# Programmable drawing toy robot

**Who and why**
- For children from six, at home or in class, taking their first steps in programming. The child presses dots, and a small battery robot drives over paper and joins them with a marker.
- The buyer is a toy brand. Its retail chains fix the shelf price a year ahead and reopen it every year.
- 40,000 a year. This is a cheap product, so cost weighs heavily in every choice.

**What it must do**
- Take a figure from a 5 × 5 grid of dots, and play a note for each.
- Draw in a field at least 90 mm square, centred on an A4 sheet, with everything that touches the paper staying on it.
- Close a 90 mm square to within 3 mm.
- Draw at 30 mm/s or more.
- Let the child raise the nib at least 3 mm without taking the marker out.
- Start and stop by buttons, hear a clap, and show lit eyes.

**What it must fit**
- Our marker: 130 mm long, barrel 14.5 mm, nose 11 mm, shoulder 24 mm above the tip.
- Ordinary household cells, with at least 3 hours of drawing a set.

**Limits**
- Footprint 150 × 150 mm; height 105 mm without the marker.
- 500 g with marker and cells.

**Handling and safety**
- Used indoors, on a table.
- A straight 20 N push on any key must not tip it over.
- A 20 N push on the face or the raised marker breaks nothing.
- No control needs more than 6 N.
- Any fixed part that a child can grip withstands a 70 N pull.
- A fall from a 75 cm table leaves no sharp edges or loose small parts.
- Toy safety to ASTM F963. The cells can be reached only with a tool.

**Design reasoning**

## What the sheet allows

Half the width of A4 is 105 mm and half the field is 45 mm. Nothing that touches the paper may therefore stand more than 60 mm from the nib. The other hard cases are a 20 N push on a corner key, the same push on a raised marker, and a square that must close to 3 mm.

| Choice | Taken | Alternative, and why it loses |
|---|---|---|
| Nib | midway between two driven wheels | 40 mm behind the axle, a 90° turn would draw a 63 mm arc |
| Drive | two geared steppers | plain DC motors 5% apart in speed would bend a 90 mm line by 0.05 × 90 / 105 = 2.5°; encoders add parts |
| Pen lift | slider worked by hand | a third motor adds 35 g, a bracket and a lead |
| Cells | four AA | AAA cells hold about half as much, and would miss 3 hours |
| Top | separate face and rear shell | a one-piece top would need a mould slide as large as the face |

## Wheels, ball and skids

The tyres run 52.5 mm to each side of the nib. A 10 mm steel ball runs 55 mm behind it. All three contacts lie inside the 60 mm limit.

The two motors lie on one line with 47 mm between their cans, which leaves room for the pen tube. Their cans would all but touch the front corners of the battery bay, so each corner has a flat that clears the can by about half a millimetre.

The keypad reaches back beyond the ball, so a push straight down on a rear corner key would tip the robot. Two skids under the tail stand 0.5 mm off the paper. With the centre of mass about 12 mm behind the axle, they hold up to 4.4 N × 43 mm / 8 mm = 24 N. A third skid, under the chin, limits nodding. A push square to a front corner key lands about 9 mm outside the line from this skid to the wheel, and would tip the robot at 4.4 N × 43 mm / (9 mm × cos 32°) = 25 N.

## Counting steps

The motor is a 5 V 28BYJ-48 with 2,048 steps a turn. The tyre is moulded 50 mm across and stretches to about 51 mm on its wheel. One step is then 160 / 2,048 = 0.08 mm, and 15 rpm gives 40 mm/s.

Drag is about 0.6 N: 0.4 N at the ball, the rest from the tyres and nib. That asks 0.6 × 25.5 / 2 = 8 mN m of each motor, which gives 30 mN m at slow steps; at 512 steps a second it gives less, which has to be measured. The wheels carry roughly 3 N, so a friction of 0.5 gives 1.5 N of grip.

Each wheel presses onto the shaft's two flats. The gearbox bush is its only bearing. With 20 N on one wheel, the shaft sees about 17 MPa where the flats begin (20 N × 6 mm / 7 mm³).

## A marker that nobody grips

The marker drops into a sleeve and stands on the paper by its own weight, 0.11 N. Loading it takes no force, and the sleeve's seat lies 2 mm below its shoulder, so the nib can follow the paper. While drawing, the sleeve rests in a 45° cone. The play at the sleeve's foot and at the crown lets the nib wander about 0.15 mm.

The slider travels 12 mm at 43° and so rises 8.2 mm. Its finger meets the sleeve's lug after 2 mm of that rise, lifts the sleeve about 6.2 mm and the nib about 4.2 mm. A sprung beam on the slider snaps over a peak on the right motor bracket, so the pen stays up or down. The pen's weight bends the beam a little, and the raised nib settles at about 3.9 mm.

The beam is 1.8 mm thick at its root and 1.1 mm at its nose, so that even a dry slider moves under 6 N. On the peak it presses with 0.33 N/mm × 3.5 mm = 1.15 N. At a dry friction of 0.25, the nose asks 1.15 × tan (28° + 14°) = 1.0 N, the guides 0.25 × 4.3 = 1.1 N and the pen 0.3 N, 2.4 N in all. The knob stands off the guides' line, so 0.49 of each newton pushed is lost in rubbing: 2.4 / (1 − 0.49) = 4.7 N. A beam of 3 mm and 1.8 mm would press nearly five times as hard and ask about 20 N.

A 20 N push on the raised marker would bend the bare finger to 20 × 21 / 6.9 = 61 MPa, close to acetal's yield. A ramp on the base therefore runs 0.2 mm under the finger. The push has 20 × sin 43° = 14 N along the slope, against a detent of about 1.7 N, so the slider should give way and go down. The nib then takes the push until it gives 2 mm and the seat meets the shoulder; whether it survives is to be tested.

## Power under the keys

Four cells lie in two layers under the keypad. Two motors with two coils on at 0.1 A each draw 0.4 A. An AA cell gives perhaps 1.6 Ah at that drain, or nearly 4 hours.

The conical springs still press with 1.5 N/mm × (9 − 6.7) mm = 3.4 N on the shortest cell. A 0.75 A resettable fuse links the middle of the string, so it guards every lead. Two captive M3 screws in brass inserts hold the door.

## Pieces and moulds

At 40,000 a year every plastic piece of our own is injection moulded: 20 pieces from 17 moulds. Main walls are about 2 mm, with 0.6° of draft on the long bosses and ribs.

| Pieces | Material | Process and what it asks |
|---|---|---|
| Base with pen tube, bay and wheel covers | ABS | moulded; slides for both covers and the chin |
| Rear shell | ABS | moulded; slides for the flanks and the tail, and a lifter inside the tail |
| Face shell | ABS | moulded, pulled forward; a slide and a pin for its screws |
| Brackets, buttons, door, eye mask, speaker clamp | ABS | moulded |
| Visor, eye diffuser | PC | moulded; the visor's gate is hidden in its edge |
| Wheels, slider, knob, pen sleeve, ball cup | acetal | moulded; they slide, snap or press on |
| Tyres | TPE | moulded, stripped off the core |
| Three boards | FR4 | etched, placed and reflowed |

ABS suits the fall from a table and takes thread-forming screws. The motors, 5 × 5 membrane keypad, speaker, microphone, switches, contacts and ball are bought.

## Leads, assembly and service

The motor leads run inboard of the wheels, and the tube wall keeps the leads off the sleeve's barrel. Combs under the roof hold the leads of the eyes and crown, and forks on the floor those of the switch and speaker.

1. Fit contacts, fuse, switch, ball and speaker to the base.
2. Add the two drive units, the main board and the sleeve.
3. Build the face and crown into the rear shell. Lay this top behind the base and plug in its leads.
4. Lower the top with the slider up, and drive six screws from below.
5. Snap in the knob. Add cells, door and marker.

The knob's barbs are square, so it does not come out again. That makes opening the shells for repair awkward.

## Check against the brief

| Target | Verdict |
|---|---|
| 5 × 5 grid, notes, clap, buttons, eyes | hardware fitted; function to be tested |
| 90 mm field on A4 | met; furthest contact is 55 mm from the nib |
| Square closes to 3 mm | to be tested; gear backlash is the main unknown |
| 30 mm/s | 40 mm/s by the step rate; torque at that rate not shown yet |
| Nib up 3 mm | met, about 3.9 mm |
| Marker fits | met, bores of 14.7 mm for the barrel and 11.2 mm for the nose |
| Household cells, 3 hours | AA; life to be tested, nearly 4 hours estimated |
| 150 × 150 × 105 mm | met, 130 × 128 × 94 mm |
| 500 g | met by estimate, 450 g |
| 20 N on any key | to be tested; a slanted push on the front corner keys is also critical; if it tips, the skids must stand further out |
| 20 N on face or raised marker | to be tested |
| Controls under 6 N | slider met by estimate, about 4.7 N dry and 1.7 N greased; keypad and power switch have no figure yet; to be tested |
| 70 N pull | to be tested; the knob's barbs are the critical place |
| Fall from a table | to be tested |
| Cells reached only with a tool | met |
| ASTM F963 | to be tested |
| Low cost | not costed; moulds, parts and assembly must be priced before the shelf price is fixed |

Known trade-offs:
- The slider depends on grease. Its thin beam keeps a dry one under 6 N, but drives it off the peak more weakly, just as it rubs less, so a dry one could still stop half way. Even a greased one may stop short if it is let go just past the peak, so the child has to push it to its stop. The thin beam also holds the pen up less firmly. The stop half way stays open: the peak's flanks have to be reshaped until a released slider runs home.
- The child lifts the pen, so a programmed figure is one unbroken line.
- There are 33 screws to drive, which will come up in the price talks.

design.py (build123d, millimetres) builds the pieces and their assembly, and ends with product, the parts list, where each made piece names the folder of its shop programs. Its other words: bodies: what moves as one, the first standing still; joins: how the copies of a body hold; joints: a tree, each at 0 in the pose drawn; stops: copies that meet at the end of a range; followers: pushed along until they touch; rolls: how it runs on the floor; cables: drawn only; order: each copy with the way it comes from, and how far; show: about six seconds of the product at work; along: threaded on before the wire is fixed; limbs: a latch, tab or flap that bends as part of its piece; yearly: how many are made in a year; spec: the ratings, loads, sizes and flows of such a product; aside: pushed off its place meanwhile; drives: what moves each axis; tools: tool points with their payload. Part 1 of 2:

FILE: design.py
"""Drawing robot: a two-wheeled toy that carries a marker and is programmed on a 5 x 5 keypad.

The marker touches the paper at the origin, the face looks to -y, and the robot's left side is +x.
"""

import math
from functools import cache

from build123d import *


# ---------------------------------------------------------------- sizes
WALL, DRAFT, GAP = 2, 0.6, 0.15  # shell wall, least draft, gap at the seams
ROOT_R, SHUT_OFF, GATE_ROOM = 1, 3.5, 0.7  # radius of inside corners; lean of faces at which a mould's halves meet; room for a gate's vestige of 0.5
FLOOR, FLOOR_TOP, RIM = 3.5, 5.3, 11  # underside, inside of the floor, seam between base and shells
UP, DOWN, LEFT, RIGHT, AHEAD, BACK = (0, 0, 1), (0, 0, -1), (1, 0, 0), (-1, 0, 0), (0, -1, 0), (0, 1, 0)

# Rows that steer each sculpted body: height, front, rear, half width, narrowing to the rear, fullness in front, fullness behind
HULL_MIDDLE = (0, -3)
HULL = [(FLOOR, -47, 59, 50, 0.25, 2.1, 4.3), (5, -50, 62, 53, 0.26, 2.1, 4.3), (16, -54, 66, 53, 0.27, 2.3, 4.3), (35, -57, 72, 53, 0.26, 2.5, 4.9),
        (48, -54, 72, 52, 0.17, 2.6, 6.4), (51, -53, 66, 52, 0.1, 2.7, 7.2), (64, -50, 43, 49, -0.05, 2.7, 7.6), (77, -41, 24, 45, -0.15, 2.4, 7.2),
        (87, -33, 12, 31, -0.2, 2.1, 5), (90, -22, 6, 15, -0.06, 2, 3.2), (91, -7, 2, 4, 0, 2, 2)]
POD_MIDDLE = (44, 0)
POD = [(FLOOR, -24, 40, 13, 0.06, 3.6, 2.8), (6.5, -34, 45, 19.7, 0.06, 3.8, 3.3), (16, -34, 45, 19.6, 0.06, 3.8, 3.3), (33, -33, 43, 19.3, 0.06, 3.8, 3.4),
       (47, -30, 35, 19, 0.07, 3.6, 3.4), (56, -20, 22, 18, 0.08, 3.1, 2.8), (59, -9, 9, 9, 0, 2.4, 2.2), (59.5, -3, 3, 2, 0, 2, 2)]
POD_FOOT = (FLOOR, -33, 44.5, 19.2, 0.06, 3.8, 3.3)
POD_ROOM = [(FLOOR_TOP, -23, 38.5, 12, 0.06, 3.6, 2.8), (8.5, -31.2, 41.9, 16.7, 0.06, 3.6, 3.1), (13, -31.4, 42.1, 16.8, 0.06, 3.6, 3.1),
            (30, -31.9, 42.8, 17.2, 0.06, 3.6, 3.1), (46, -32.4, 43.4, 17.6, 0.06, 3.6, 3.1)]

# Rear shell
BAND_RISE, BAND_START, BAND_REBATE = 1.8, 9.5, 2.2
BAND_SIDE = [(-16, 52), (-12.8, 76), (-11.8, 96), (4, 96), (5.5, 52)]  # y, z
CAP_TIP, CAP_CORNER = -27.5, (22, -13)
FACE_BACK = -11.5
MOUTH = [(42.2, RIM), (45.4, 30), (47.4, 45), (47.4, 58), (46.6, 61.5)]  # x, z: where the pods end behind the face
ARCH = [(-31, RIM), (-24, 12.5), (-18.5, 17), (-15.5, 26), (-12, 37), (-6.5, 42), (0, 43.5), (7, 42.8), (13.5, 40), (19.5, 35.5), (25, 30), (31, 23), (36, 17.5), (41, 13.2), (47, RIM)]  # y, z
COLLAR_D, COLLAR_TOP, PEN_HOLE = 18.6, 92.3, 15.3
KEY_PITCH, KEY_D, KEYPAD, KEYPAD_CORNER, KEYPAD_T, KEYPAD_SLOPE, KEYPAD_AT = 13, 11.8, 66, 7, 0.8, 32, (0, 38.2, 66.1)
TAIL_Y, TAIL_SLOT = 66.1, (12.4, 1.2)  # the tail leaves at the keypad's lower edge, clear of the keys
LEAD_CLIP_X, LEAD_CLIPS, LEAD_SLOTS = 37, [(15, 69), (30, 62.5)], [(-1.7, 2.4), (1.9, 2)]  # y and z of each comb; place and width of its slots
CHEEK_RIBS, CHEEK_RIB_X = [(-7, 38.5), (13, 37)], 60.5  # y and lower end of the ribs behind each cheek
LINE_R, LINE_DEPTH = 0.4, 0.16  # panel lines
LOOP_LINE = [(40.5, 6.5, 81), (42, 17, 79.2), (40.5, 29, 73.3), (40.8, 41, 65.3), (42, 51, 57.5), (43.5, 56.5, 51.5), (43, 58, 44), (43, 55.5, 37.5), (45, 50.5, 34.5), (46.5, 45, 34.7), (47.5, 42, 36)]
POD_LINE = [(51.5, -25.8, 50), (54, -25.4, 49.5), (56.3, -23.5, 50.4), (57, -19, 53.2), (57, -11, 56.2), (57, 0, 57.3), (57, 10, 56.4), (57, 21, 53), (55.6, 30.7, 46.8), (53.7, 34.3, 44.2), (51.5, 35.2, 44.4)]
POD_CROSS_LINES = [[(46, -34, 17), (53, -33, 16.7), (58, -31, 16.5), (61, -27, 16.5), (62.5, -21.5, 16.5)], [(48, -33, 32), (54, -32, 30.3), (58, -30, 29), (61.5, -24, 27.7), (63, -16.7, 27)],
                   [(57.8, -23.2, 49), (60.5, -20.5, 46.3), (62.3, -16.5, 42), (63, -12.8, 38.2)], [(58, 0, 56.7), (61, 0, 53.5), (62.5, 0, 49), (63, 0, 44.6)],
                   [(57.8, 20.6, 52.3), (60.5, 19, 49.5), (62, 16.5, 45), (62.7, 14.2, 41)], [(55.5, 34, 43), (58.5, 31.5, 39.5), (60.7, 28.5, 35.3), (61.7, 25.8, 31)],
                   [(47.5, 42.5, 29.5), (53, 41, 28), (57, 38, 25.3), (59.7, 34.2, 21.5)]]
TAIL_RIB, TAIL_RIB_R, TAIL_RIB_RISE = [(6.5, 70.9, 33.4), (15, 71.5, 38.5), (23.5, 71.2, 43.4)], 1.3, 0.8
CAP_LINE = [(-16, -19.5, 88), (-12, -16.3, 89), (0, -13.5, 90), (12, -16.3, 89), (16, -19.5, 88)]

# Face, visor and eyes
WINDOW_APEX, WINDOW_MIDDLE, WINDOW_Y = (0, 15, 45), 60, -50
WINDOW = [(0, 76.8), (3.5, 78.3), (12, 83.8), (21, 89.3), (30.7, 93.8), (40.3, 95.5), (48, 94), (51.8, 88.3), (52, 80.3), (49.7, 71.5), (45.8, 62.8), (40.3, 55.6), (33, 49.5), (26, 45), (18.5, 41.8), (11.5, 39.7), (0, 38.1)]  # x, z
CHIN = [(22, RIM - 1), (20.5, 13.5), (17.2, 21), (13.5, 26.3), (8, 30.3), (0, 32)]  # x, z
CHIN_TAB, CHIN_BACK = 6, -53.4  # half width and front of the face's tab behind the chin
CHIN_SLOTS = [(9, 23, 25.3), (9, 19, 21.2), (3.8, 16.7, 17.2)]  # half length, height at the ends and in the middle
CHIN_LINE = [(-17, -48, 7), (-10.5, -51, 10), (0, -52.3, 12), (10.5, -51, 10), (17, -48, 7)]
CHEEK_LINE = [(24.8, -48, 12), (25.4, -50, 20), (27.8, -50.5, 27), (33, -48.5, 33), (39.3, -43.7, 38.5), (44.3, -37.3, 44.7), (47, -31, 51.7), (47.7, -25, 59.3), (46.2, -19, 68), (41.7, -13.5, 77.5)]
BROW_LINES = [[(29.4, -19.6, 84), (35.8, -23.2, 79.3), (40, -27.3, 73), (42, -31.5, 66), (42, -34.5, 62)], [(40.6, -37, 61.5), (39.6, -40.7, 56), (36.6, -45, 50.8)]]
JAW_LINE = [(36.8, -44.8, 49), (31.4, -49, 43.7), (22, -53.3, 38), (11, -55.3, 35.6), (0, -55.8, 34.9)]
BROW_JOGS = [[(42.2, -34.2, 62.2), (40.4, -37.3, 61.6)], [(36.6, -45, 51.2), (36.7, -44.9, 48.6)]]  # the steps between these three
NUB_AT, NUB_D = (32, -12, 85.6), 6.4
EYE_X, EYE_Z, EYE_D, EYE_WIDTH, EYE_SPLIT = 16.5, 61, 16.6, 1.8, 1.7
EYE_SCREW_X, EYE_BOARD_Y, MASK_WALL, DIFFUSER_Y = 32, -33.2, 1.6, -36
EYE_BOARD, EYE_SOCKET_X, MASK_HALF, VISOR_KEY, VISOR_BOSS_D = (73, 15), 26, 38.2, (38.9, -37.1, 64), 5.2
BROW_BOSS, BROW_TAB, BROW_TAB_TOP = (0, -20, 80), 11, 84.5  # the screw that ties the brow to the crown

# Base
COVER_RISE = 1.4
COVER = [(-11.5, 7.5), (-11, 20), (-10, 29), (-7, 35), (0, 37.8), (7, 37.3), (12, 34), (19, 24.5), (28, 7.5)]  # y, z
COVER_HUB, COVER_RINGS = (0.7, 28), (3.2, 6.8)
TAB_HALF, TAB_Y = 14, 65
TAIL_GATE, FACE_GATE, GATE_LIP = (-4.5, 4.5), (22.5, 25.5), 0.8  # from x to x on the two shells' rims; the base's rim is relieved under them, behind a lip

# Drive
AXLE_Z, TRACK, TYRE_D, WHEEL_WIDTH, WHEEL_D = 25, 105, 50, 6, 44
# 28BYJ-48: can 28 x 19, ears 35 apart, shaft 5 with flats of 3, 8 off centre
CAN_D, CAN_LENGTH, EAR_SPAN, EAR_T, SHAFT_D, SHAFT_FLATS, SHAFT_OFFSET = 28, 19, 35, 0.8, 5, 3, 8
BRACKET_X, BRACKET_FOOT_Y, BRACKET_FOOT_Z = 40.7, 19, 9.3
CAN_Z, MOTOR_X = AXLE_Z + SHAFT_OFFSET, BRACKET_X + WALL / 2 + EAR_T
CAN_ROOM = 0.6  # between a can and the flat on the battery bay's corner
BALL_D, BALL_Y, CUP_SCREW_X, CUP_Z, CUP_T = 10, 55, 10.5, 10.6, 2.6
BALL_MOUTH, BALL_MOUTH_Z, BALL_CONE_Z = 9, 2.2, 3.9  # the cone that keeps the ball in stands clear of it while it rolls
REAR_SKID, SKID_CLEAR = (24, 52.5), 0.5
STAY_X, CRUSH = 34.2, 0.1  # how far the brackets' stays reach inboard; height of the ribs in a wheel's hub

# Pen and its lift
MARKER_D, MARKER_SEAT_D, MARKER_SHOULDER, MARKER_TOP = 14.5, 11, 24, 125
SLEEVE_D, SLEEVE_NECK_D, SLEEVE_FOOT, SLEEVE_STEP, TUBE_D, TUBE_TOP = 18.8, 14.2, 11, 20, 23.2, 72
SEAT_Z = SLEEVE_STEP - (SLEEVE_D - SLEEVE_NECK_D) / 2
LUG_Z, LUG_T, LUG_REACH, LUG_HALF, RAMP_X, RAMP_Y = 59, 2, 16.6, 5, -18.3, (-7.6, 7)  # the sleeve's lug, and the ramp under the slider's finger
PEN_LIFT, PEN_DROP, PEN_STOP, PEN_STOP_AT = 4, 2, 7.5, (-14.5, 4.4)  # the nib's rise; its fall below the paper; the sleeve's rise to the post in the crown
KNOB_AT, SLIDE_ANGLE, SLIDE_TRAVEL, KNOB_D, KNOB_X = (32.5, 58.5), 43, 12, 9.6, -49.8
TRAVEL_WAY = [0, -math.cos(math.radians(SLIDE_ANGLE)), math.sin(math.radians(SLIDE_ANGLE))]
DISH_D, DISH_X, DISH_SLOPE = 12, -51.2, 22
SHUTTER_X, SHUTTER_T, SHUTTER_PLAY = -42.7, 1.4, 0.3
SLOT_RIM, SLOT_RIM_X, SLOT_RIM_DROP = 12.4, -45.9, 1.3  # the bracket's rim between the shutter and the shell
STEM_AT, STEM_D, STEM_PLAY, SOCKET_X = -1.5, 6.2, 0.4, -34.4  # the knob's stem stands a little behind its head
LEG_WIDTH, LEG_SPAN, LEG_GAP, BARB, BARB_WIDTH, SNAP_PLAY = 3.6, 5, 2.4, 0.7, 3, 0.26  # its two barbed legs, and their room behind the socket
SHUTTER_D = STEM_D + 2 * STEM_PLAY + 1
BRACKET_EDGE = SHUTTER_D / 2 + 1.8
GUIDE_W, GUIDE_PINS, GUIDE_D, FINGER_AT, FINGER_D = 11, (-3, 16), 5.2, (17.6, 21), 3.6  # along and below the knob's line
DETENT_ROOT, DETENT_W, DETENT_BEAM, DETENT_WIDTH, DETENT_NOSE, DETENT_R = 8, 19.8, (1.8, 1.1), 4, (-24, 25), 1.2  # the beam tapers from root to tip
DETENT_KNEE, DETENT_RISE, DETENT_PLAY = 1.6, 3.6, 0.06  # the peak that its nose rides over is steep at first; at both ends the beam rests nearly unbent and hardly creeps
SLIDER_X = WALL / 2 - BRACKET_X + 0.1

# Crown buttons
BUTTON_X, BUTTON_Y, BUTTON, BUTTON_TOPS, BUTTON_TRAVEL = 20.3, -3.4, (16.5, 7.6), (94, 92.8, 90.5), 0.3
BUTTON_SEAT, BUTTON_PLAY, BUTTON_BOARD_Z, BUTTON_SCREW_X, MICROPHONE_AT = 84, 0.5, 77, 33.6, (0, -12)
BUTTON_FOOT = BUTTON_SEAT - BUTTON_PLAY - 1.2

# Battery bay for four AA cells (IEC LR6, 14.5 x 50.5 at most)
BAY_Y, BAY_HALF, BAY_HALF_WIDTH, BAY_ROOF, BAY_WALL, BAY_END_WALL = 31, 28.9, 15, 35.7, 2.2, 1.8
CELL_PITCH, CELL_LOW, CELL_LENGTH = 14.5, 13.5, 50.3
CRADLES, CRADLE_DROP = (-16, 0, 16), 4.5
DOOR_T, DOOR_HALF, DOOR_SCREW_X, DOOR_SEAT, DOOR_EAR_TOP, DOOR_GATE = 1.6, 33.6, 36.5, 6.1, 8.5, 2.5
DOOR_SCREW_LENGTH, DOOR_THREAD, DOOR_NECK_D, WASHER_T = 10, 3.5, 2.2, 0.5  # captive M3 screws, which back out 4.4 before their thread meets the washer
INSERT_Z, INSERT_HOLE = DOOR_SEAT + DOOR_SCREW_LENGTH, 4.6
PLATE, PLATE_T, PLATE_RIM, PLATE_BARB, DOME_HEIGHT, TAG_LENGTH, TAG_NOTCH = (11, 12), 0.4, 1.2, 0.35, 1.7, 3.9, 2.4  # slide-in AA contacts
LOWER_PLATE, LOWER_SLOT = 12.5, 1.25  # the lower cells' plates are wider: they stop on a step of the slot, and the upper plates' barbs pass without scoring their seats
SPRING_LENGTH = 5.7  # conical, wire 0.6, 1.5 N/mm, free length 9: 5 N on the drawn cell and 3.4 N on the shortest (49.2)
CONTACT_SLOT, CONTACT_LIP, CONTACT_LAP = 1.55, 0.8, 0.9  # the lips stand proud of a dome, so that only a cell's pip reaches it
RIBBON_X, RIBBON_WIDTH, RIBBON_T, FUSE_X = 7.5, 8, 0.15, -32.4

# Boards, speaker, switch and screws
BOARD_T, MAIN_BOARD, MAIN_BOARD_AT = 1.2, (62, 41), (0, 34.5, 42.5)
BOARD_TOP = MAIN_BOARD_AT[2] + BOARD_T
MAIN_SCREWS = [(x, y) for x in (-23.5, 23.5) for y in (19, 43)]
MOTOR_SOCKETS, SUPPLY_SOCKET, SPEAKER_SOCKET, EYE_SOCKET, CROWN_SOCKET = [(10.5, 18.5), (-10.5, 18.5)], (-24, 31), (27, 27), (27, 35), (14.5, 27.5)
KEYPAD_SOCKET, FLOOR_CLIPS, FLOOR_CLIP_TOP = (0, 50.5), [(-32.4, -6, 1.2), (19, -6, 2)], 15  # x, y and width of the slots that hold the supply's and the speaker's leads
CROWN_BOARD_SOCKET = (22, -11.5)
SPEAKER_D, SPEAKER_Y, SPEAKER_Z, SPEAKER_RIM, SPEAKER_SCREW_X, PAD_T, PAD_SQUEEZE = 28, -41.2, 22.5, 2.6, 18.3, 1.5, 0.5
SWITCH_Y, SWITCH_Z, SWITCH_SCREW_X, SWITCH_TRAVEL = -31, 10.5, 7.5, 3
BOSS_D, PILOT_D, CLEAR_D, HEAD_ROOM, WELL_FLOOR = 5.6, 2.1, 2.9, 5.8, 1.8  # for 2.6 mm thread-forming screws
CROWN_BOSS, POD_BOSS, FACE_BOSS = (10.5, -19.5, 67), (50.8, 33, 22), (27, -35.5, RIM)  # x, y and the height at which each meets the base


# ---------------------------------------------------------------- sculpted bodies
def blend(rows, v):
    """The row at v (0 to 1) on the cubic B-spline that the rows steer."""
    spans = len(rows) - 3
    knots = [min(max(k - 3, 0), spans) for k in range(len(rows) + 4)]
    s, k = v * spans, min(int(v * spans), spans - 1)
    near = rows[k:k + 4]
    for level in (1, 2, 3):
        shares = [(s - knots[k + j + level]) / (knots[k + j + 4] - knots[k + j + level]) for j in range(4 - level)]
        near = [[p + (q - p) * t for p, q in zip(a, b)] for a, b, t in zip(near, near[1:], shares)]
    return near[0]


def spot(rows, middle, v, turn):
    """A point of the level section at v: two halves of a superellipse."""
    z, front, rear, half, narrowing, n_front, n_rear = blend(rows, v)
    c, s = math.cos(turn), math.sin(turn)
    end, n, narrowing = (rear, n_rear, narrowing) if s > 0 else (front, n_front, 0)
    r = (abs(c) ** n + abs(s) ** n) ** (-1 / n)
    return Vector(middle[0] + half * c * r * (1 - narrowing * (s * r) ** 2), middle[1] + (end - middle[1]) * abs(s) * r, z)


def lofted(rows, middle, depth, rings, steps, start=0.0):
    """The solid whose skin lies depth under that of the rows."""
    sections, at = [], lambda v, turn: spot(rows, middle, min(max(v, 0), 1), turn)
    for i in range(rings + 1):
        v, points = start + (1 - start) * i / rings, []
        for turn in (math.pi * j / steps for j in range(2 * steps)):
            normal = (at(v, turn + 0.001) - at(v, turn - 0.001)).cross(at(v + 0.001, turn) - at(v - 0.001, turn)).normalized()
            points.append(at(v, turn) - normal * depth)
        if i in (0, rings):
            level = blend(rows, v)[0] + depth * (-1 if i else 0 if start else 0.9)
            points = [Vector(p.X, p.Y, level) for p in points]
        halves = []
        for half, way in ((points[:steps + 1], 1), (points[steps:] + points[:1], -1)):
            along = Vector(0, way * (half[1] - half[0]).length, 0)
            halves.append(Edge.make_spline(half, [along, -along], parameters=list(range(steps + 1)), scale=False))
        sections.append(Wire(halves))
    return Solid.make_loft(sections)


@cache
def hull(depth=0.0):
    return lofted(HULL, HULL_MIDDLE, depth, 28, 28, start=0.2 if depth > WALL else 0)


@cache
def pod(depth=0.0):
    return lofted(POD, POD_MIDDLE, depth, 20, 16)


@cache
def pod_inside(depth):
    """Like the pod, but not drawn in at its foot, so that a core leaves it downward."""
    return lofted([POD_FOOT, *POD[1:]], POD_MIDDLE, depth, 20, 16)


@cache
def pod_room():
    return lofted(POD_ROOM, POD_MIDDLE, 0, 12, 16)


# ---------------------------------------------------------------- plain features
def lean(length, angle=DRAFT):
    return length * math.tan(math.radians(angle))


def slab(x0=-99, x1=99, y0=-99, y1=99, z0=-30, z1=130):
    return Solid.make_box(x1 - x0, y1 - y0, z1 - z0, Plane((x0, y0, z0)))


def rib(x0, x1, y0, y1, z0, z1):
    """A drafted block that narrows from z0 toward z1."""
    foot = Face(Wire.make_polygon([(x0, y0, z0), (x1, y0, z0), (x1, y1, z0), (x0, y1, z0)][::1 if z1 > z0 else -1]))
    return Solid.extrude_taper(foot, (0, 0, z1 - z0), DRAFT)


def rod(d, at, way, length):
    return Solid.make_cylinder(d / 2, length, Plane(at, z_dir=way))


def cone(d0, d1, at, way, length):
    return Solid.make_cone(d0 / 2, d1 / 2, length, Plane(at, z_dir=way))


def post(d, tip, way, length):
    """A drafted boss or core pin: d across at its tip, thicker along way."""
    return cone(d, d + 2 * lean(length), tip, way, length)


def pilot(mouth, way, depth, d=PILOT_D):
    """The hole for a thread-forming screw, with its lead-in."""
    return cone(d + 0.05, d + 0.05 - 2 * lean(depth), mouth, way, depth).fuse(cone(d + 0.6, d - 0.1, mouth, way, 0.35))


def both(*shapes):
    return [s for shape in shapes for s in (shape, shape.mirror(Plane.YZ))]


def pair(at):
    return [at, (-at[0], *at[1:])]


def across(outline, x0, x1):
    """A side view (a closed wire at x = 0) drawn out from x0 to x1."""
    return Solid.extrude(Face(outline).translate((x0, 0, 0)), (x1 - x0, 0, 0))


def closed(points, *corners):
    """A smooth line through the points, shut by straight lines over the corners."""
    ends = [points[-1], *corners, points[0]]
    return Wire([Edge.make_spline([Vector(p) for p in points]), *(Edge.make_line(a, b) for a, b in zip(ends, ends[1:]))])


def panel_line(body, middle, points, radius=LINE_R, depth=LINE_DEPTH):
    """A round bead laid along the points and sunk into the body's skin."""
    guide, path = Edge.make_spline([Vector(p) for p in points]), []
    count = max(round(guide.length / 3), 6)
    for k in range(count + 1):
        way = (guide.position_at(k / count) - Vector(middle)).normalized()
        point, normal = max(body.find_intersection_points(Axis(middle, way)), key=lambda hit: hit[0].dot(way))
        path.append(point + normal * (radius - depth))
    line = Edge.make_spline(path)
    start, along = line.position_at(0), line.tangent_at(0)
    outward = along.cross(start - Vector(middle)).cross(along)
    return Solid.sweep(Face(Wire.make_circle(radius, Plane(start, x_dir=outward, z_dir=along))), Wire([line]))


def hull_line(points, *sizes):
    return panel_line(hull(), (0, 0, 45), points, *sizes)


def slide_plane(x):
    """At the knob: x runs up the slot, y down and forward, z into the robot."""
    return Plane((x, *KNOB_AT), x_dir=TRAVEL_WAY, z_dir=LEFT)


def oval(width, x0, x1, taper=0, start=0.0, end=SLIDE_TRAVEL):
    """A slot of that width at x0 round the knob's travel."""
    with BuildPart() as slot:
        with BuildSketch(slide_plane(x0)):
            SlotCenterPoint(((start + end) / 2, 0), (start, 0), width)
        extrude(amount=x1 - x0, taper=taper)
    return slot.part


def stem_slot(x0, x1):
    return oval(STEM_D + 2 * STEM_PLAY, x0, x1, start=STEM_AT, end=STEM_AT + SLIDE_TRAVEL)


def shutter_way(more=0.0):
    return oval(2 * (BRACKET_EDGE + more), SHUTTER_X - SHUTTER_PLAY - more, -39, start=-8, end=SLIDE_TRAVEL + 7)


def nose_room(more=0.0):
    """Where the shutter's nose goes under the roof."""
    return oval(SHUTTER_D + 0.6 + 2 * more, SHUTTER_X - SHUTTER_PLAY - more, -36, start=SLIDE_TRAVEL, end=STEM_AT + 2 * SLIDE_TRAVEL)


def flank(more=0.0):
    """A flat inside the wall, along which the tail's lifter leaves."""
    foot = Face(Wire.make_polygon([(47.7 + more, 28 + more, 0), (60, 28 + more, 0), (60, 50, 0), (47.3 + more, 50, 0)]))
    return Solid.extrude(foot, (-lean(70), -lean(70, 1), 70))


KEYPAD_PLANE = Plane(KEYPAD_AT, x_dir=LEFT, z_dir=(0, math.sin(math.radians(KEYPAD_SLOPE)), math.cos(math.radians(KEYPAD_SLOPE))))


def keypad_dish(height, more, spread=1.0):
    """A dish with a sloping rim whose floor lies that high over the keypad's seat."""
    with BuildPart() as dish:
        for rise in (0, 6):
            with BuildSketch(KEYPAD_PLANE.offset(height + rise)):
                wider = more + spread * rise
                RectangleRounded(KEYPAD + 2 * wider, KEYPAD + 2 * wider, KEYPAD_CORNER + wider)
        loft(ruled=True)
    return dish.part


def arch(more=0.0):
    """The opening in each pod that the base's green cheek fills."""
    points = [(0, y + more * (y - 5) / 15, z + more) for y, z in ARCH]
    return across(closed(points, (0, points[-1][1], 0), (0, points[0][1], 0)), 46, 99)


def chin(more=0.0):
    half = [(x + more * x / 18, -70, z + more * (z - RIM) / 20) for x, z in CHIN]
    points = half + [(-x, y, z) for x, y, z in half[-2::-1]]
    return Solid.extrude(Face(closed(points, (points[-1][0], -70, 0), (points[0][0], -70, 0))), (0, 30, 0))


def window(size=1.0):
    """The visor's seat: a cone that opens to the front."""
    apex, outlines = Vector(WINDOW_APEX), []
    half = [Vector(x * size, WINDOW_Y, WINDOW_MIDDLE + (z - WINDOW_MIDDLE) * size) for x, z in WINDOW]
    for share in (0.5, 1.25):
        side = Edge.make_spline([apex + (p - apex) * share for p in half], [LEFT, RIGHT], scale=False)
        outlines.append(Wire([side, side.mirror(Plane.YZ)]))
    return Solid.make_loft(outlines, ruled=True)


def band_side(less=0.0):
    points = [(0, y - math.copysign(less, y), z) for y, z in BAND_SIDE]
    return across(closed(points[:3], *points[3:]), BAND_START + less, 70)


def cap(more=0.0):
    """The grey tongue that reaches forward from the pen."""
    x, y = CAP_CORNER[0] + more, CAP_CORNER[1]
    with BuildPart() as tongue:
        with BuildSketch(Plane.XY.offset(75)):
            with BuildLine():
                ThreePointArc((-x, y), (0, CAP_TIP - more), (x, y))
                Polyline((x, y), (x, -9.8), (10.5, -9.8), (10.5, 8), (-10.5, 8), (-10.5, -9.8), (-x, -9.8), (-x, y))
            make_face()
        extrude(amount=30)
    return tongue.part


def mouth(y0, y1):
    outline = [(x, y0, z) for x, z in MOUTH]
    return Solid.extrude(Face(Wire.make_polygon(outline + [(-x, y, z) for x, y, z in outline[::-1]])), (0, y1 - y0, 0))


def button_outline(x, more, z):
    with BuildSketch(Plane.XY.offset(z)) as outline:
        with Locations((x, BUTTON_Y)):
            RectangleRounded(BUTTON[0] + 2 * more, BUTTON[1] + 2 * more, max(1 + more, 0.4))
    return outline.sketch.face()


def button_window(more=0.0):
    return Solid.extrude_taper(button_outline(BUTTON_X, 0.27 + more, BUTTON_SEAT - 2), (0, 0, 14), DRAFT)


def eye_arcs(more, y):
    """The four arcs of the eyes, seen from the front."""
    with BuildSketch(Plane.XZ.offset(-y)) as arcs:
        with Locations((EYE_X, EYE_Z), (-EYE_X, EYE_Z)):
            Circle(EYE_D / 2 + more)
            Circle(EYE_D / 2 - EYE_WIDTH - more, mode=Mode.SUBTRACT)
            Rectangle(EYE_D + 2, EYE_SPLIT - 2 * more, mode=Mode.SUBTRACT)
    return arcs.sketch.faces()


# ---------------------------------------------------------------- shells
@cache
def make_rear_shell():
    low_front = slab(y1=-15.8, z1=65)
    rebate = across(Wire.make_polygon([(0, -60, 0), (0, BAND_REBATE + lean(90, 1), 0), (0, BAND_REBATE, 90), (0, BAND_REBATE, 99), (0, -60, 99)]), -70, 70)
    band = (hull(-BAND_RISE) & band_side()).solid()
    band = band.fillet(0.9, [e for e in band.edges() if e.geom_type == GeomType.BSPLINE and e.length > 30 and abs(e.center().Y - HULL_MIDDLE[1]) > 5])
    collar = post(COLLAR_D, (0, 0, COLLAR_TOP), DOWN, 12)
    with BuildPart() as shell:
        add(hull() - slab(y1=-15, z1=66))
        add(both(band))
        add(both(pod()))
        add(collar)
        add((hull(-GAP) & rebate) - low_front - cap(), mode=Mode.SUBTRACT)
        add(hull(WALL) - slab(y1=-11, z1=64) - both(flank()) - (keypad_dish(-WALL, 0.2, 1.7) & hull(WALL / 2)), mode=Mode.SUBTRACT)
        for room in both(pod_inside(WALL)):
            add(room, mode=Mode.SUBTRACT)
        add(mouth(-60, -5), mode=Mode.SUBTRACT)
        add([slab(z1=RIM), *both(arch(GAP))], mode=Mode.SUBTRACT)
        # keypad recess, and the slot for its tail
        add(keypad_dish(0, 0.3) - collar, mode=Mode.SUBTRACT)
        add(slab(-TAIL_SLOT[0] / 2, TAIL_SLOT[0] / 2, TAIL_Y - TAIL_SLOT[1] / 2, TAIL_Y + TAIL_SLOT[1] / 2, 42, 55), mode=Mode.SUBTRACT)
        # pen hole, sound hole and notches for the face's nubs
        add([post(PEN_HOLE, (0, 0, COLLAR_TOP), DOWN, 14), cone(PEN_HOLE - 0.2, PEN_HOLE + 1.2, (0, 0, COLLAR_TOP - 0.7), UP, 0.7)], mode=Mode.SUBTRACT)
        add(rod(1.4, (0, MICROPHONE_AT[1] + 0.8, 80), UP, 20), mode=Mode.SUBTRACT)
        add(both(rod(NUB_D + 0.5, (*NUB_AT[:2], 78), UP, 20)), mode=Mode.SUBTRACT)
        # guides of the crown buttons
        add(both(Solid.extrude_taper(button_outline(BUTTON_X, 1.7, 94), (0, 0, BUTTON_SEAT - 94), DRAFT) & hull(-1)))
        add(both(button_window()), mode=Mode.SUBTRACT)
        # bosses
        bosses = [(CROWN_BOSS, hull(WALL / 2), 19), (POD_BOSS, pod(WALL / 2), 19.5), ((BUTTON_SCREW_X, BUTTON_Y, BUTTON_BOARD_Z), hull(-1), 6)]
        for foot, roof, depth in bosses:
            add(both(post(BOSS_D, foot, UP, depth + 9) & roof))
            add(both(pilot(foot, UP, depth)), mode=Mode.SUBTRACT)
        add(post(BOSS_D, BROW_BOSS, UP, 12).fuse(rib(-0.7, 0.7, BROW_BOSS[1] - 6.3, BROW_BOSS[1] + 6.3, 92, BROW_BOSS[2] + 1.5)) & hull(WALL / 2))
        add(pilot(BROW_BOSS, UP, 7.2), mode=Mode.SUBTRACT)
        add(post(3.4, (*PEN_STOP_AT, LUG_Z + LUG_T + PEN_STOP), UP, 22) & hull(WALL / 2) - keypad_dish(-WALL / 2, 0.3, 1.3))  # keeps the sleeve in its tube
        # combs that hold the leads of the eyes and the crown along the left flank
        for y, z in LEAD_CLIPS:
            comb = rib(LEAD_CLIP_X - 4.6, LEAD_CLIP_X + 4.6, y - 0.75, y + 0.75, z + 14, z) & hull(WALL / 2) - keypad_dish(-WALL / 2, 0.3, 1.3)
            add(comb - [rib(LEAD_CLIP_X + x - width / 2 - 0.05, LEAD_CLIP_X + x + width / 2 + 0.05, y - 2, y + 2, z, z + 4.5) for x, width in LEAD_SLOTS])
        # ribs that back the base's cheeks
        ribs = [rib(CHEEK_RIB_X - 2.6, 64, y - 0.8, y + 0.8, 60, z) & pod(WALL / 2) for y, z in CHEEK_RIBS]
        add(both(*(one - (arch(GAP) & slab(x0=CHEEK_RIB_X)) for one in ribs)))
        # rim, dish and slot for the slider's knob
        add((oval(KNOB_D + 6.4, -39, -52, taper=3) & hull(-0.7)) - hull(WALL / 2))
        add(nose_room(), mode=Mode.SUBTRACT)
        add(oval(DISH_D, DISH_X, -45, taper=DISH_SLOPE), mode=Mode.SUBTRACT)
        add(stem_slot(-52, -45), mode=Mode.SUBTRACT)
        # two slanted ribs on the tail
        add(both(hull_line(TAIL_RIB, TAIL_RIB_R, 2 * TAIL_RIB_R - TAIL_RIB_RISE)))
        # panel lines
        lines = [hull_line(LOOP_LINE), *(panel_line(pod(), (*POD_MIDDLE, 25), line) for line in [POD_LINE, *POD_CROSS_LINES])]
        add([*both(*lines), hull_line(CAP_LINE)], mode=Mode.SUBTRACT)
        add([(oval(width + 1.4, 42, 55) - oval(width, 41, 56)) - hull(LINE_DEPTH) for width in (KNOB_D + 2.5, KNOB_D - 1)], mode=Mode.SUBTRACT)  # blind oval on the left flank
    return shell.part


def face_boss_pocket(more=0.0):
    x, y, z = FACE_BOSS
    return rib(x - 1.2 - more, x + 1.2 + more, y - 8 - more, y - 2.6 + more, z, z + 6.4 + more)


def visor_key(more=0.0, beside=0.0):
    """A flat on the visor's edge that takes the gate, sunk in the face; beside: the room at the gate."""
    x, y, z = VISOR_KEY
    return slab(x - 2, x + beside, y - 8, y + 1.5 + more, z - 1.8 - more, z + 1.8 + more)  # leaves a nick at the visor's left edge


@cache
def make_face_shell():
    x, y, z = FACE_BOSS
    with BuildPart() as face:
        add(hull() & slab(y1=FACE_BACK, z0=RIM))
        add(hull(WALL), mode=Mode.SUBTRACT)
        for cut in [*both(pod(-GAP)), cap(GAP), chin(GAP), window(), visor_key(0.2, GATE_ROOM)]:
            add(cut, mode=Mode.SUBTRACT)
        # antenna nubs
        nub = rod(NUB_D, NUB_AT, DOWN, 6).fuse(Solid.make_sphere(NUB_D / 2, Plane(NUB_AT), angle1=0)) - hull(1.5)
        add(both(nub))
        # screw bosses on webs
        with BuildPart(mode=Mode.PRIVATE) as web:
            with BuildSketch(Plane.XZ.offset(-y + 16)):
                with Locations((x, z + 4.2)):
                    Rectangle(BOSS_D + 0.4, 8.4)
            extrude(amount=-19, taper=DRAFT)
        add(both(web.part.translate((0, 0, -lean(19))) & hull(WALL / 2) & slab(z0=RIM)))
        add(both(face_boss_pocket(), pilot(FACE_BOSS, UP, 6.9)), mode=Mode.SUBTRACT)
        # a channel that reaches back under the crown's boss, and a tab that backs the chin
        _, brow_y, brow_z = BROW_BOSS
        with BuildPart(mode=Mode.PRIVATE) as channel:
            with BuildSketch(Plane.XZ.offset(-brow_y - 3.6)):
                half, foot = BROW_TAB / 2, brow_z - 1.6
                Polygon((-half, foot), (half, foot), (half, BROW_TAB_TOP), (half - 1.1, BROW_TAB_TOP), (half - 1.1, brow_z - lean(3.6)),
                        (1.1 - half, brow_z - lean(3.6)), (1.1 - half, BROW_TAB_TOP), (-half, BROW_TAB_TOP), align=None)
            extrude(amount=24, taper=-DRAFT)
        add(channel.part & hull(WALL / 2))
        add(slab(-3, 3, brow_y - 3.3, brow_y + 3.3, brow_z, brow_z + 1), mode=Mode.SUBTRACT)
        add(rod(CLEAR_D, (0, brow_y, brow_z - 3), UP, 4), mode=Mode.SUBTRACT)
        add(slab(-CHIN_TAB, CHIN_TAB, CHIN_BACK - 1.4, CHIN_BACK + 1.7, CHIN[-1][1] - 2.4, CHIN[-1][1] + 2.2) - (chin(GAP) & slab(y1=CHIN_BACK)))
        add([*both(*(hull_line(line) for line in [CHEEK_LINE, *BROW_LINES])), hull_line(JAW_LINE + [(-x, y, z) for x, y, z in JAW_LINE[-2::-1]])], mode=Mode.SUBTRACT)
        add(both(*(hull_line(jog, LINE_R, LINE_DEPTH + 0.03) for jog in BROW_JOGS)), mode=Mode.SUBTRACT)
    return face.part


def visor_boss(more=0.0):
    return post(VISOR_BOSS_D + 2 * more, (EYE_SCREW_X, EYE_BOARD_Y - MASK_WALL, EYE_Z), AHEAD, 16)


@cache
def make_visor():
    """The eye board's screws draw it into its seat, and the mask against the back of the face."""
    with BuildPart() as visor:
        add([hull() & window(0.9993), hull(0.05) & visor_key()])
        add(hull(WALL - 0.15) - both(visor_boss()), mode=Mode.SUBTRACT)  # bosses
        add(both(pilot((EYE_SCREW_X, EYE_BOARD_Y - MASK_WALL, EYE_Z), AHEAD, 10, 2.2) & hull(WALL - 0.3)), mode=Mode.SUBTRACT)
    return visor.part


@cache
def make_eye_mask():
    foot = (EYE_SCREW_X, EYE_BOARD_Y, EYE_Z)
    with BuildPart() as mask:
        add(hull(WALL + 0.03) & window(1.07) & slab(-MASK_HALF, MASK_HALF))
        add(hull(WALL + MASK_WALL) - both(post(VISOR_BOSS_D + 3, foot, AHEAD, 18)), mode=Mode.SUBTRACT)
        add(both(visor_boss(0.1), rod(CLEAR_D, foot, AHEAD, 3)), mode=Mode.SUBTRACT)
        add([Solid.extrude(arc, (0, -20, 0)) for arc in eye_arcs(0.15, -38)], mode=Mode.SUBTRACT)
    return mask.part


@cache
def make_eye_diffuser():
    with BuildPart() as diffuser:
        with BuildSketch(Plane.XZ.offset(-DIFFUSER_Y)):
            with Locations((0, EYE_Z)):
                SlotCenterToCenter(2 * EYE_X, EYE_D + 2)
        extrude(amount=1.6)
        for arc in eye_arcs(0.05, DIFFUSER_Y - 1.6):
            add(Solid.extrude_taper(arc, (0, -16, 0), DRAFT) & hull(WALL + 0.13))
        front = diffuser.faces().filter_by(Plane.XZ).sort_by(Axis.Y)[0]
        fillet([e for root in front.inner_wires() for e in root.edges() if e.length > EYE_D], 0.8)
        add(both(post(2.4, (EYE_X + 7, EYE_BOARD_Y, EYE_Z), AHEAD, 3), post(2.4, (EYE_X - 7, EYE_BOARD_Y, EYE_Z), AHEAD, 3)))  # feet on the board
    return diffuser.part


def button_crown(drop):
    """All that lies that far under a button's curved top."""
    ends = (BUTTON_X - BUTTON[0] / 2, BUTTON_X, BUTTON_X + BUTTON[0] / 2)
    points = [(x, -20, z - drop) for x, z in zip(ends, BUTTON_TOPS)]
    sides = Wire.make_polygon([points[2], (ends[2], -20, 70), (ends[0], -20, 70), points[0]], close=False)
    return Solid.extrude(Face(Wire([Edge.make_three_point_arc(*points), *sides.edges()])), (0, 40, 0))


def make_button():
    with BuildPart() as button:
        add(Solid.extrude_taper(button_outline(BUTTON_X, 0, BUTTON_FOOT), (0, 0, 14), DRAFT) & button_crown(0))
        fillet(button.edges().filter_by(lambda e: e.center().Z > BUTTON_TOPS[2] - 0.5 and abs(e.tangent_at(0.5).Z) < 0.6), 0.6)
        extrude(button_outline(BUTTON_X, 1.2, BUTTON_SEAT - BUTTON_PLAY), amount=BUTTON_FOOT + BUTTON_PLAY - BUTTON_SEAT)  # flange
        add(Solid.extrude_taper(button_outline(BUTTON_X, -1.4, BUTTON_FOOT), (0, 0, 14), DRAFT) & button_crown(1.6), mode=Mode.SUBTRACT)
        add(post(2.4, (BUTTON_X, BUTTON_Y, BUTTON_BOARD_Z + 5), UP, 9.5))  # stem
    return button.part


STEM_LENGTH, LEG_GRIP, BARB_LENGTH = SHUTTER_X - KNOB_X, SOCKET_X - SHUTTER_X + SNAP_PLAY, 2.8


def leg_gap(more=0.0):
    """The room between the knob's legs, which also cores its stem."""
    x, y = LEG_WIDTH / 2 + 0.2 + more, LEG_GAP / 2 + more
    return rib(STEM_AT - x, STEM_AT + x, -y, y, -STEM_LENGTH - LEG_GRIP - BARB_LENGTH, more)


def make_knob():
    """Its head lies on z = 0; x runs along the slot."""
    catch, flank = -STEM_LENGTH - LEG_GRIP, LEG_SPAN / 2 - lean(LEG_GRIP + BARB_LENGTH)
    with BuildPart() as knob:
        Cylinder(KNOB_D / 2, 3, align=(Align.CENTER, Align.CENTER, Align.MIN))
        fillet(knob.edges().sort_by(Axis.Z)[-1], 1.2)
        with Locations((0, 0, 3.2)):
            Torus(2.4, LINE_R, mode=Mode.SUBTRACT)
        # stem, legs and barbs with a lead-in of 18 degrees and a square return: once pushed in, the knob stays for good
        add(rod(STEM_D, (STEM_AT, 0, 0), DOWN, STEM_LENGTH))
        add(rib(STEM_AT - LEG_WIDTH / 2, STEM_AT + LEG_WIDTH / 2, -LEG_SPAN / 2, LEG_SPAN / 2, -STEM_LENGTH, catch - BARB_LENGTH))
        with BuildSketch(Plane.YZ.offset(STEM_AT)):
            barb = Polygon((0, catch), (0, catch - BARB_LENGTH), (flank - 0.02, catch - BARB_LENGTH), (LEG_SPAN / 2 + BARB, catch - 0.3), (LEG_SPAN / 2 + BARB, catch), align=None)
            mirror(barb, Plane.YZ)
        extrude(amount=BARB_WIDTH / 2, both=True)
        add(leg_gap(), mode=Mode.SUBTRACT)
    return knob.part


# ---------------------------------------------------------------- base
WELLS = [(at, socket) for foot, socket in [(CROWN_BOSS, True), (POD_BOSS, True), (FACE_BOSS, False), ((BRACKET_X, BRACKET_FOOT_Y, BRACKET_FOOT_Z), True), ((BRACKET_X, -BRACKET_FOOT_Y, BRACKET_FOOT_Z), True)] for at in pair(foot)]
CLAMP_Z = SPEAKER_Z + SPEAKER_D / 2 + PAD_T - PAD_SQUEEZE
CELL_Y, CELL_Z = (BAY_Y - CELL_PITCH / 2, BAY_Y + CELL_PITCH / 2), (CELL_LOW, CELL_LOW + CELL_PITCH)
PLUS_ENDS = (-1, 1)  # the end of the bay at which the front and the rear pair of cells have their pips
CONTACT_TOP, TAG_RISE = CELL_Z[1] + PLATE[1] / 2, PLATE[1] / 2 - PLATE_T / 2


def well_bore(at, more=0.0):
    """Where a screw's head goes up into the base."""
    return post(HEAD_ROOM + 2 * more, (at[0], at[1], at[2] - WELL_FLOOR + more), DOWN, at[2])


def speaker_post_core(more=0.0):
    return post(2.4 + 2 * more, (SPEAKER_SCREW_X, SPEAKER_Y, CLAMP_Z - 9 + more), DOWN, CLAMP_Z - 11)


def bay(more, longer, radius):
    """The battery bay's walls, more outside their inner faces, rounded where they meet its roof."""
    box = rib(-BAY_HALF - more - longer, BAY_HALF + more + longer, BAY_Y - BAY_HALF_WIDTH - more, BAY_Y + BAY_HALF_WIDTH + more, FLOOR + DOOR_T, BAY_ROOF + more)
    return box.fillet(radius, box.edges().group_by(Axis.Z)[-1])


def slot_floor(z):
    """How far from the middle the drafted end wall lies behind a contact at that height."""
    return BAY_HALF - lean(z - FLOOR - DOOR_T)


def end_slot(y, width, x0, x1, top=CONTACT_TOP):
    """A slot in the bay's left end that opens toward the door; width: at its top."""
    half = width / 2 + lean(top - FLOOR - DOOR_T)
    return rib(x0, x1, y - half, y + half, FLOOR + DOOR_T, top)


def contact_slot(y, span):
    """A stepped T-slot into whose sides the barbs of an upper and a lower plate bite; span: between a plate's poles."""
    tiers = zip((LOWER_PLATE, PLATE[0]), (LOWER_SLOT, CONTACT_SLOT), CELL_Z)
    seats = [end_slot(y, span + width - 0.15, BAY_HALF - depth, BAY_HALF, z + PLATE[1] / 2) for width, depth, z in tiers]
    return *seats, end_slot(y, span + PLATE[0] - 2 * CONTACT_LAP, BAY_HALF - 4, BAY_HALF - 0.6)


def tag_notch(y, more=0.0):
    """The way of a contact's tag through the door's frame and up the bay's right end. Its edges lean, since the mould shuts along them."""
    rise = CONTACT_TOP - FLOOR - DOOR_T
    half, tip = TAG_NOTCH / 2 + lean(rise, SHUT_OFF) + more, 0.3 - DOOR_HALF - more
    side = [(4 - BAY_HALF, half), (tip + 2.4, half), (tip, half - 1.4)]
    foot = Face(Wire.make_polygon([(x, y + dy, FLOOR + DOOR_T) for x, dy in side + [(x, -dy) for x, dy in side[::-1]]]))
    return Solid.extrude_taper(foot, (0, 0, rise + more), SHUT_OFF)


def rim_prism(*levels):
    """What lies inside the shells' inner edge at the rim; levels: height, and how far inside, at its two ends."""
    rim = (hull(WALL) & slab(z1=RIM)).faces().sort_by(Axis.Z)[-1]
    box = rim.bounding_box()
    shrunk = [scale(rim, 1 - 2 * depth / box.size.X, about=box.center(), mode=Mode.PRIVATE).face().outer_wire().translate((0, 0, z - RIM)) for z, depth in levels]
    return Solid.make_loft(shrunk, ruled=True)


def cradles(z, root, half):
    """Ribs that rise from root and cup the two cells at height z."""
    tip = z + math.copysign(CRADLE_DROP, root - z)
    ribs = [rib(x - 0.65, x + 0.65, BAY_Y - half, BAY_Y + half, root, tip) for x in CRADLES]
    return [one - [rod(CELL_PITCH, (-BAY_HALF, y, z), LEFT, 2 * BAY_HALF) for y in CELL_Y] for one in ribs]


def door_outline(more, z=FLOOR):
    with BuildSketch(Plane.XY.offset(z)) as outline:
        with Locations((0, BAY_Y)):
            RectangleRounded(2 * (DOOR_HALF + more), 2 * (BAY_HALF_WIDTH + 1 + more), 1.5 + more)
            SlotCenterToCenter(2 * DOOR_SCREW_X, 11 + 2 * more)
    return outline.sketch.face()


def gate_pockets(more=0.0):
    """Room in the rim for the vestiges of the two shells' gates."""
    zones = [slab(x0 - 0.6 - more, x1 + 0.6 + more, *ys, RIM - GATE_ROOM - more, RIM + 0.5) for (x0, x1), ys in ((TAIL_GATE, (61, 70)), (FACE_GATE, (-50, -43)))]
    return [zone & hull(GATE_LIP - more) for zone in zones]


def cover_outline():
    return across(closed([(0, y, z) for y, z in COVER]), 58, 70)

@cache
def make_base():
    door_top = FLOOR + DOOR_T
    with BuildPart() as base:
        # tray, cheeks and chin
        add(hull())
        add(both(pod()))
        add(slab(z1=RIM).fuse(*both(arch()), chin()), mode=Mode.INTERSECT)
        rings = [rod(2 * r + 1.4, (60, *COVER_HUB), LEFT, 9) - rod(2 * r - 0.4, (60, *COVER_HUB), LEFT, 9) for r in COVER_RINGS]
        add(both((pod(-COVER_RISE) & cover_outline()) - [ring - pod(0.5 - COVER_RISE) for ring in rings]))
        with BuildSketch(Plane.XY.offset(RIM - 0.5)):  # tail tab, just behind the ball
            with Locations((0, TAB_Y - 4)):
                RectangleRounded(2 * TAB_HALF, 8, 2.5)
        tab = extrude(amount=FLOOR - RIM + 0.5, taper=15, mode=Mode.PRIVATE)
        add(tab)
        # the tray's inside, and tongues that stand behind the rims of the tail and the face
        tongues = [zone - rim_prism((FLOOR, 1.5), (RIM + 3, 1.35)) for zone in both(rib(17, 37, 50, 70, FLOOR, RIM + 2), rib(32, 40, -50, -32, FLOOR, RIM + 2))]
        add(hull(WALL) - [tongue & slab(z1=RIM + 1) for tongue in tongues], mode=Mode.SUBTRACT)
        add([tongue & rim_prism((RIM, 0.1), (RIM + 3, 0.14)) for tongue in tongues])
        for room in both(pod_room()):
            add(room, mode=Mode.SUBTRACT)
        add(gate_pockets(), mode=Mode.SUBTRACT)
        # chin slots and line
        with BuildSketch(Plane.XZ.offset(50)):
            for half, end, middle in CHIN_SLOTS:
                SlotArc(Edge.make_three_point_arc((-half, end), (0, middle), (half, end)), 1.1)
        extrude(amount=10, mode=Mode.SUBTRACT)
        add(hull_line(CHIN_LINE), mode=Mode.SUBTRACT)
        # wheel openings; skids that stand clear of the paper and stop a nod, or a tilt under the corner keys
        with BuildSketch():
            with Locations((TRACK / 2, 0), (-TRACK / 2, 0)):
                RectangleRounded(WHEEL_WIDTH + 3, 36, 2)
        extrude(amount=RIM, mode=Mode.SUBTRACT)
        with BuildSketch(Plane.XY.offset(FLOOR)):
            with Locations((0, SPEAKER_Y + 1)):
                SlotOverall(8, 2.6, rotation=90)
        extrude(amount=1 - FLOOR, taper=10)
        with BuildSketch(Plane.XY.offset(SKID_CLEAR)):
            with Locations(pair(REAR_SKID)):
                SlotOverall(5, 1.6, rotation=90)
        add(extrude(amount=5, taper=-4, mode=Mode.PRIVATE) - hull(WALL / 2))
        # pen tube, which shuts the sleeve off from the leads, with a conical seat and a slot for the lug; beside it the greased ramp for the slider's finger
        ramp = slide_plane(-30).from_local_coords((0, FINGER_AT[1] + FINGER_D / 2 + 0.2, 0))
        above_ramp = across(Wire.make_polygon([(0, p.Y, p.Z) for p in (ramp + Vector(TRAVEL_WAY) * s + Vector(0, 0, z) for s, z in ((0, 0), (40, 0), (40, 30), (0, 30)))]), -30, -15)
        add(rib(RAMP_X - 1.4, RAMP_X + 1.4, RAMP_Y[0] - 0.5, RAMP_Y[1], FLOOR + 1, LUG_Z + 5) - above_ramp)
        add(rib(RAMP_X - 1, -8, RAMP_Y[0] - 0.5, RAMP_Y[0] + 2, FLOOR + 1, LUG_Z + 3))
        add(post(TUBE_D, (0, 0, TUBE_TOP), DOWN, TUBE_TOP - FLOOR - 1))
        # wells for the screws of shells and brackets; the tube, the ramp and the wells clear of the wall have a radius at their roots
        add([post(HEAD_ROOM + 3.4, (x, y, z + 1.2 * socket), DOWN, z + 1.2 * socket - FLOOR - 1) for (x, y, z), socket in WELLS])
        floor = base.faces().filter_by(Plane.XY).filter_by_position(Axis.Z, FLOOR_TOP - 0.01, FLOOR_TOP + 0.01).sort_by(SortBy.AREA)[-1]
        roots = [e for root in floor.inner_wires() if root.distance_to(floor.outer_wire()) > ROOT_R and abs(root.center().X) < TRACK / 2 - WHEEL_WIDTH for e in root.edges()]
        corners = base.edges().filter_by(lambda e: e.length > LUG_Z - 5 and RAMP_X < e.center().X < 0 and abs(e.center().Y - RAMP_Y[0] - 2) < 1)
        fillet([*roots, *corners], ROOT_R)
        add(rib(-1, 1, 11, 15, FLOOR + 1, BAY_ROOF))
        add([post(SLEEVE_D + 0.4, (0, 0, SLEEVE_STEP + 0.2), UP, TUBE_TOP), post(SLEEVE_D + 0.8, (0, 0, SEAT_Z - 0.8), DOWN, SLEEVE_STEP)], mode=Mode.SUBTRACT)
        add([rod(SLEEVE_NECK_D + 0.6, (0, 0, 0), UP, SLEEVE_STEP), cone(SLEEVE_NECK_D, SLEEVE_D + 0.4, (0, 0, SEAT_Z), UP, SLEEVE_STEP + 0.2 - SEAT_Z),
             cone(SLEEVE_D + 2.3, SLEEVE_D + 1.1, (0, 0, TUBE_TOP), DOWN, 0.6), rib(-14, -6, -LUG_HALF - 0.45, LUG_HALF + 0.45, TUBE_TOP + 1, LUG_Z - 1)], mode=Mode.SUBTRACT)
        # forks that hold the leads of the switch and the speaker
        add([rib(x - width / 2 - 2, x + width / 2 + 2, y - 0.8, y + 0.8, FLOOR + 1, FLOOR_CLIP_TOP) - rib(x - width / 2 - 0.05, x + width / 2 + 0.05, y - 2, y + 2, FLOOR_CLIP_TOP, FLOOR_CLIP_TOP - 5)
             for x, y, width in FLOOR_CLIPS])
        # battery bay: frame, walls, bosses for the inserts and posts for the main board
        extrude(door_outline(1.9, FLOOR + 1), amount=DOOR_T + 0.7)
        add(bay(BAY_WALL, BAY_END_WALL - BAY_WALL, ROOT_R + WALL))
        fillet(base.edges(Select.LAST).filter_by(Axis.Y).filter_by(lambda e: e.center().Z < RIM and abs(e.center().X) < DOOR_HALF), ROOT_R)
        add(both(rib(MOTOR_X - CAN_LENGTH - 1, DOOR_HALF, 0, CAN_D / 2 + CAN_ROOM, BAY_ROOF + BAY_WALL, CAN_Z - 5)), mode=Mode.SUBTRACT)  # flats that clear the motors
        add(both(post(12.6, (DOOR_SCREW_X, BAY_Y, DOOR_EAR_TOP + 1.9), DOWN, DOOR_EAR_TOP + 1.9 - door_top), post(8, (DOOR_SCREW_X, BAY_Y, INSERT_Z), DOWN, INSERT_Z - DOOR_EAR_TOP)))
        add([post(BOSS_D, (x, y, MAIN_BOARD_AT[2]), DOWN, MAIN_BOARD_AT[2] - BAY_ROOF - 1) for x, y in MAIN_SCREWS])
        add([pilot((x, y, MAIN_BOARD_AT[2]), DOWN, 5.9) for x, y in MAIN_SCREWS], mode=Mode.SUBTRACT)
        extrude(door_outline(0.2), amount=DOOR_T, mode=Mode.SUBTRACT)
        with BuildSketch(Plane.XY.offset(FLOOR)):  # room for the vestige of the door's gate, whichever way round it goes in
            with Locations((0, BAY_Y)):
                RectangleRounded(DOOR_GATE + 2 * GATE_ROOM, 2 * (BAY_HALF_WIDTH + 1 + GATE_ROOM), 0.4)
        extrude(amount=DOOR_T, mode=Mode.SUBTRACT)
        add(bay(0, -CONTACT_SLOT - CONTACT_LIP, ROOT_R), mode=Mode.SUBTRACT)
        # T-slots for the contacts: two links at the left end, four single plates with notches for their tags at the right
        slots = [*contact_slot(BAY_Y, CELL_PITCH), *(cut.mirror(Plane.YZ) for y in CELL_Y for cut in contact_slot(y, 0)), *(tag_notch(y) for y in CELL_Y)]
        for slot in slots:
            add(slot, mode=Mode.SUBTRACT)
        add(cradles(CELL_Z[1], BAY_ROOF + 0.2, BAY_HALF_WIDTH + 0.5))
        # seats for the door's ears, and holes for knurled M3 heat-set inserts, which go in from above and pull against a shoulder
        add(both(post(9.5, (DOOR_SCREW_X, BAY_Y, DOOR_EAR_TOP), DOWN, DOOR_EAR_TOP), rod(3.3, (DOOR_SCREW_X, BAY_Y, FLOOR), UP, INSERT_Z)), mode=Mode.SUBTRACT)
        add(both(pilot((DOOR_SCREW_X, BAY_Y, INSERT_Z), DOWN, INSERT_HOLE, 3.95)), mode=Mode.SUBTRACT)
        # socket for the ball, bosses for its cup
        add([rod(BALL_D + 3.6, (0, BALL_Y, FLOOR), UP, 3.5), cone(BALL_D + 3.6, BALL_D + 1.4, (0, BALL_Y, FLOOR), DOWN, 1.7)])
        add(both(post(BOSS_D, (CUP_SCREW_X, BALL_Y, CUP_Z), DOWN, CUP_Z - FLOOR - 1)))
        add([rod(BALL_D + 0.5, (0, BALL_Y, BALL_CONE_Z), UP, 3.5), cone(BALL_D + 0.5, BALL_MOUTH, (0, BALL_Y, BALL_CONE_Z), DOWN, BALL_CONE_Z - BALL_MOUTH_Z), rod(BALL_MOUTH, (0, BALL_Y, 0), UP, 3)], mode=Mode.SUBTRACT)
        add(both(pilot((CUP_SCREW_X, BALL_Y, CUP_Z), DOWN, 5.95)), mode=Mode.SUBTRACT)
        # speaker: two grooved posts and a rest
        add(both(post(BOSS_D, (SPEAKER_SCREW_X, SPEAKER_Y, CLAMP_Z), DOWN, CLAMP_Z - FLOOR - 1)))
        add(both(*(rib(12.4, SPEAKER_SCREW_X - 0.5, y - 0.8, y + 0.8, FLOOR + 1, SPEAKER_Z + 6) for y in (SPEAKER_Y - SPEAKER_RIM / 2 - 0.8, SPEAKER_Y + SPEAKER_RIM / 2 + 0.8))))
        add(both(rib(3.5, 5, SPEAKER_Y - 2.5, SPEAKER_Y + 2.5, FLOOR + 1, 9)))
        add(both(speaker_post_core(), pilot((SPEAKER_SCREW_X, SPEAKER_Y, CLAMP_Z), DOWN, 7.2)), mode=Mode.SUBTRACT)
        # power switch: bosses and the slot for its knob
        add(both(post(4.8, (SWITCH_SCREW_X, SWITCH_Y, SWITCH_Z), DOWN, SWITCH_Z - FLOOR - 1)))
        add([*both(pilot((SWITCH_SCREW_X, SWITCH_Y, SWITCH_Z), DOWN, 5.4, 1.75)), slab(-4.8, 4.8, SWITCH_Y - 2.5, SWITCH_Y + 2.5, 0, 7)], mode=Mode.SUBTRACT)
        # floor ribs on which the brackets' stays stand
        stays = [(BAY_HALF + 1, BRACKET_FOOT_Y), (CROWN_BOSS[0] + 2.5, -BRACKET_FOOT_Y)]
        add(both(*(rib(x, BRACKET_X, y - 0.9, y + 0.9, door_top + 0.1, BRACKET_FOOT_Z) for x, y in stays)))
        add(both(*(slab(STAY_X, BRACKET_X, y - 1.15, y + 1.15, BRACKET_FOOT_Z, RIM) for _, y in stays)), mode=Mode.SUBTRACT)
        # the wells' bores; a socket on top centres the boss
        add([cut for at, _ in WELLS for cut in (well_bore(at), rod(CLEAR_D, at, DOWN, 3))], mode=Mode.SUBTRACT)
        add([cone(BOSS_D + 0.2, BOSS_D + 0.9, at, UP, 1.2) for at, socket in WELLS if socket], mode=Mode.SUBTRACT)
    return base.part


def make_battery_door():
    with BuildPart() as door:
        extrude(door_outline(0), amount=DOOR_T)
        add(both(post(9.1, (DOOR_SCREW_X, BAY_Y, DOOR_EAR_TOP), DOWN, DOOR_EAR_TOP - FLOOR - 1)))
        for d, z, way in ((6.2, DOOR_SEAT, DOWN), (3.2, FLOOR, UP), (6.3, DOOR_SEAT + DOOR_T, UP)):  # for the screw's head, its neck and its washer
            add(both(rod(d, (DOOR_SCREW_X, BAY_Y, z), way, 6)), mode=Mode.SUBTRACT)
        add(cradles(CELL_Z[0], FLOOR + DOOR_T - 0.2, BAY_HALF_WIDTH - 1))
    return door.part


def make_ball_cup():
    with BuildPart() as cup:
        with BuildSketch(Plane.XY.offset(CUP_Z)):
            with Locations((0, BALL_Y)):
                SlotCenterToCenter(2 * CUP_SCREW_X, 8)
                Circle(BALL_D / 2 + 0.5)
        extrude(amount=CUP_T)
        add(rod(BALL_D - 0.6, (0, BALL_Y, CUP_Z), DOWN, 2.4))
        with Locations((0, BALL_Y, BALL_D / 2 - 0.15)):
            Sphere(BALL_D / 2 + 0.15, mode=Mode.SUBTRACT)
        add(both(rod(CLEAR_D, (CUP_SCREW_X, BALL_Y, CUP_Z), UP, 3)), mode=Mode.SUBTRACT)
    return cup.part


def make_speaker_clamp():
    with BuildPart() as clamp:
        with BuildSketch(Plane.XY.offset(CLAMP_Z)):
            with Locations((0, SPEAKER_Y)):
                SlotCenterToCenter(2 * SPEAKER_SCREW_X, 7)
        extrude(amount=1.6)
        with BuildSketch(Plane.XY.offset(CLAMP_Z)):  # lips before and behind the speaker's rim
            with Locations((0, SPEAKER_Y)), GridLocations(0, SPEAKER_RIM + 1.5, 1, 2):
                Rectangle(16, 1.2)
        extrude(amount=-2.5)
        add(both(rod(CLEAR_D, (SPEAKER_SCREW_X, SPEAKER_Y, CLAMP_Z), UP, 3)), mode=Mode.SUBTRACT)
    return clamp.part
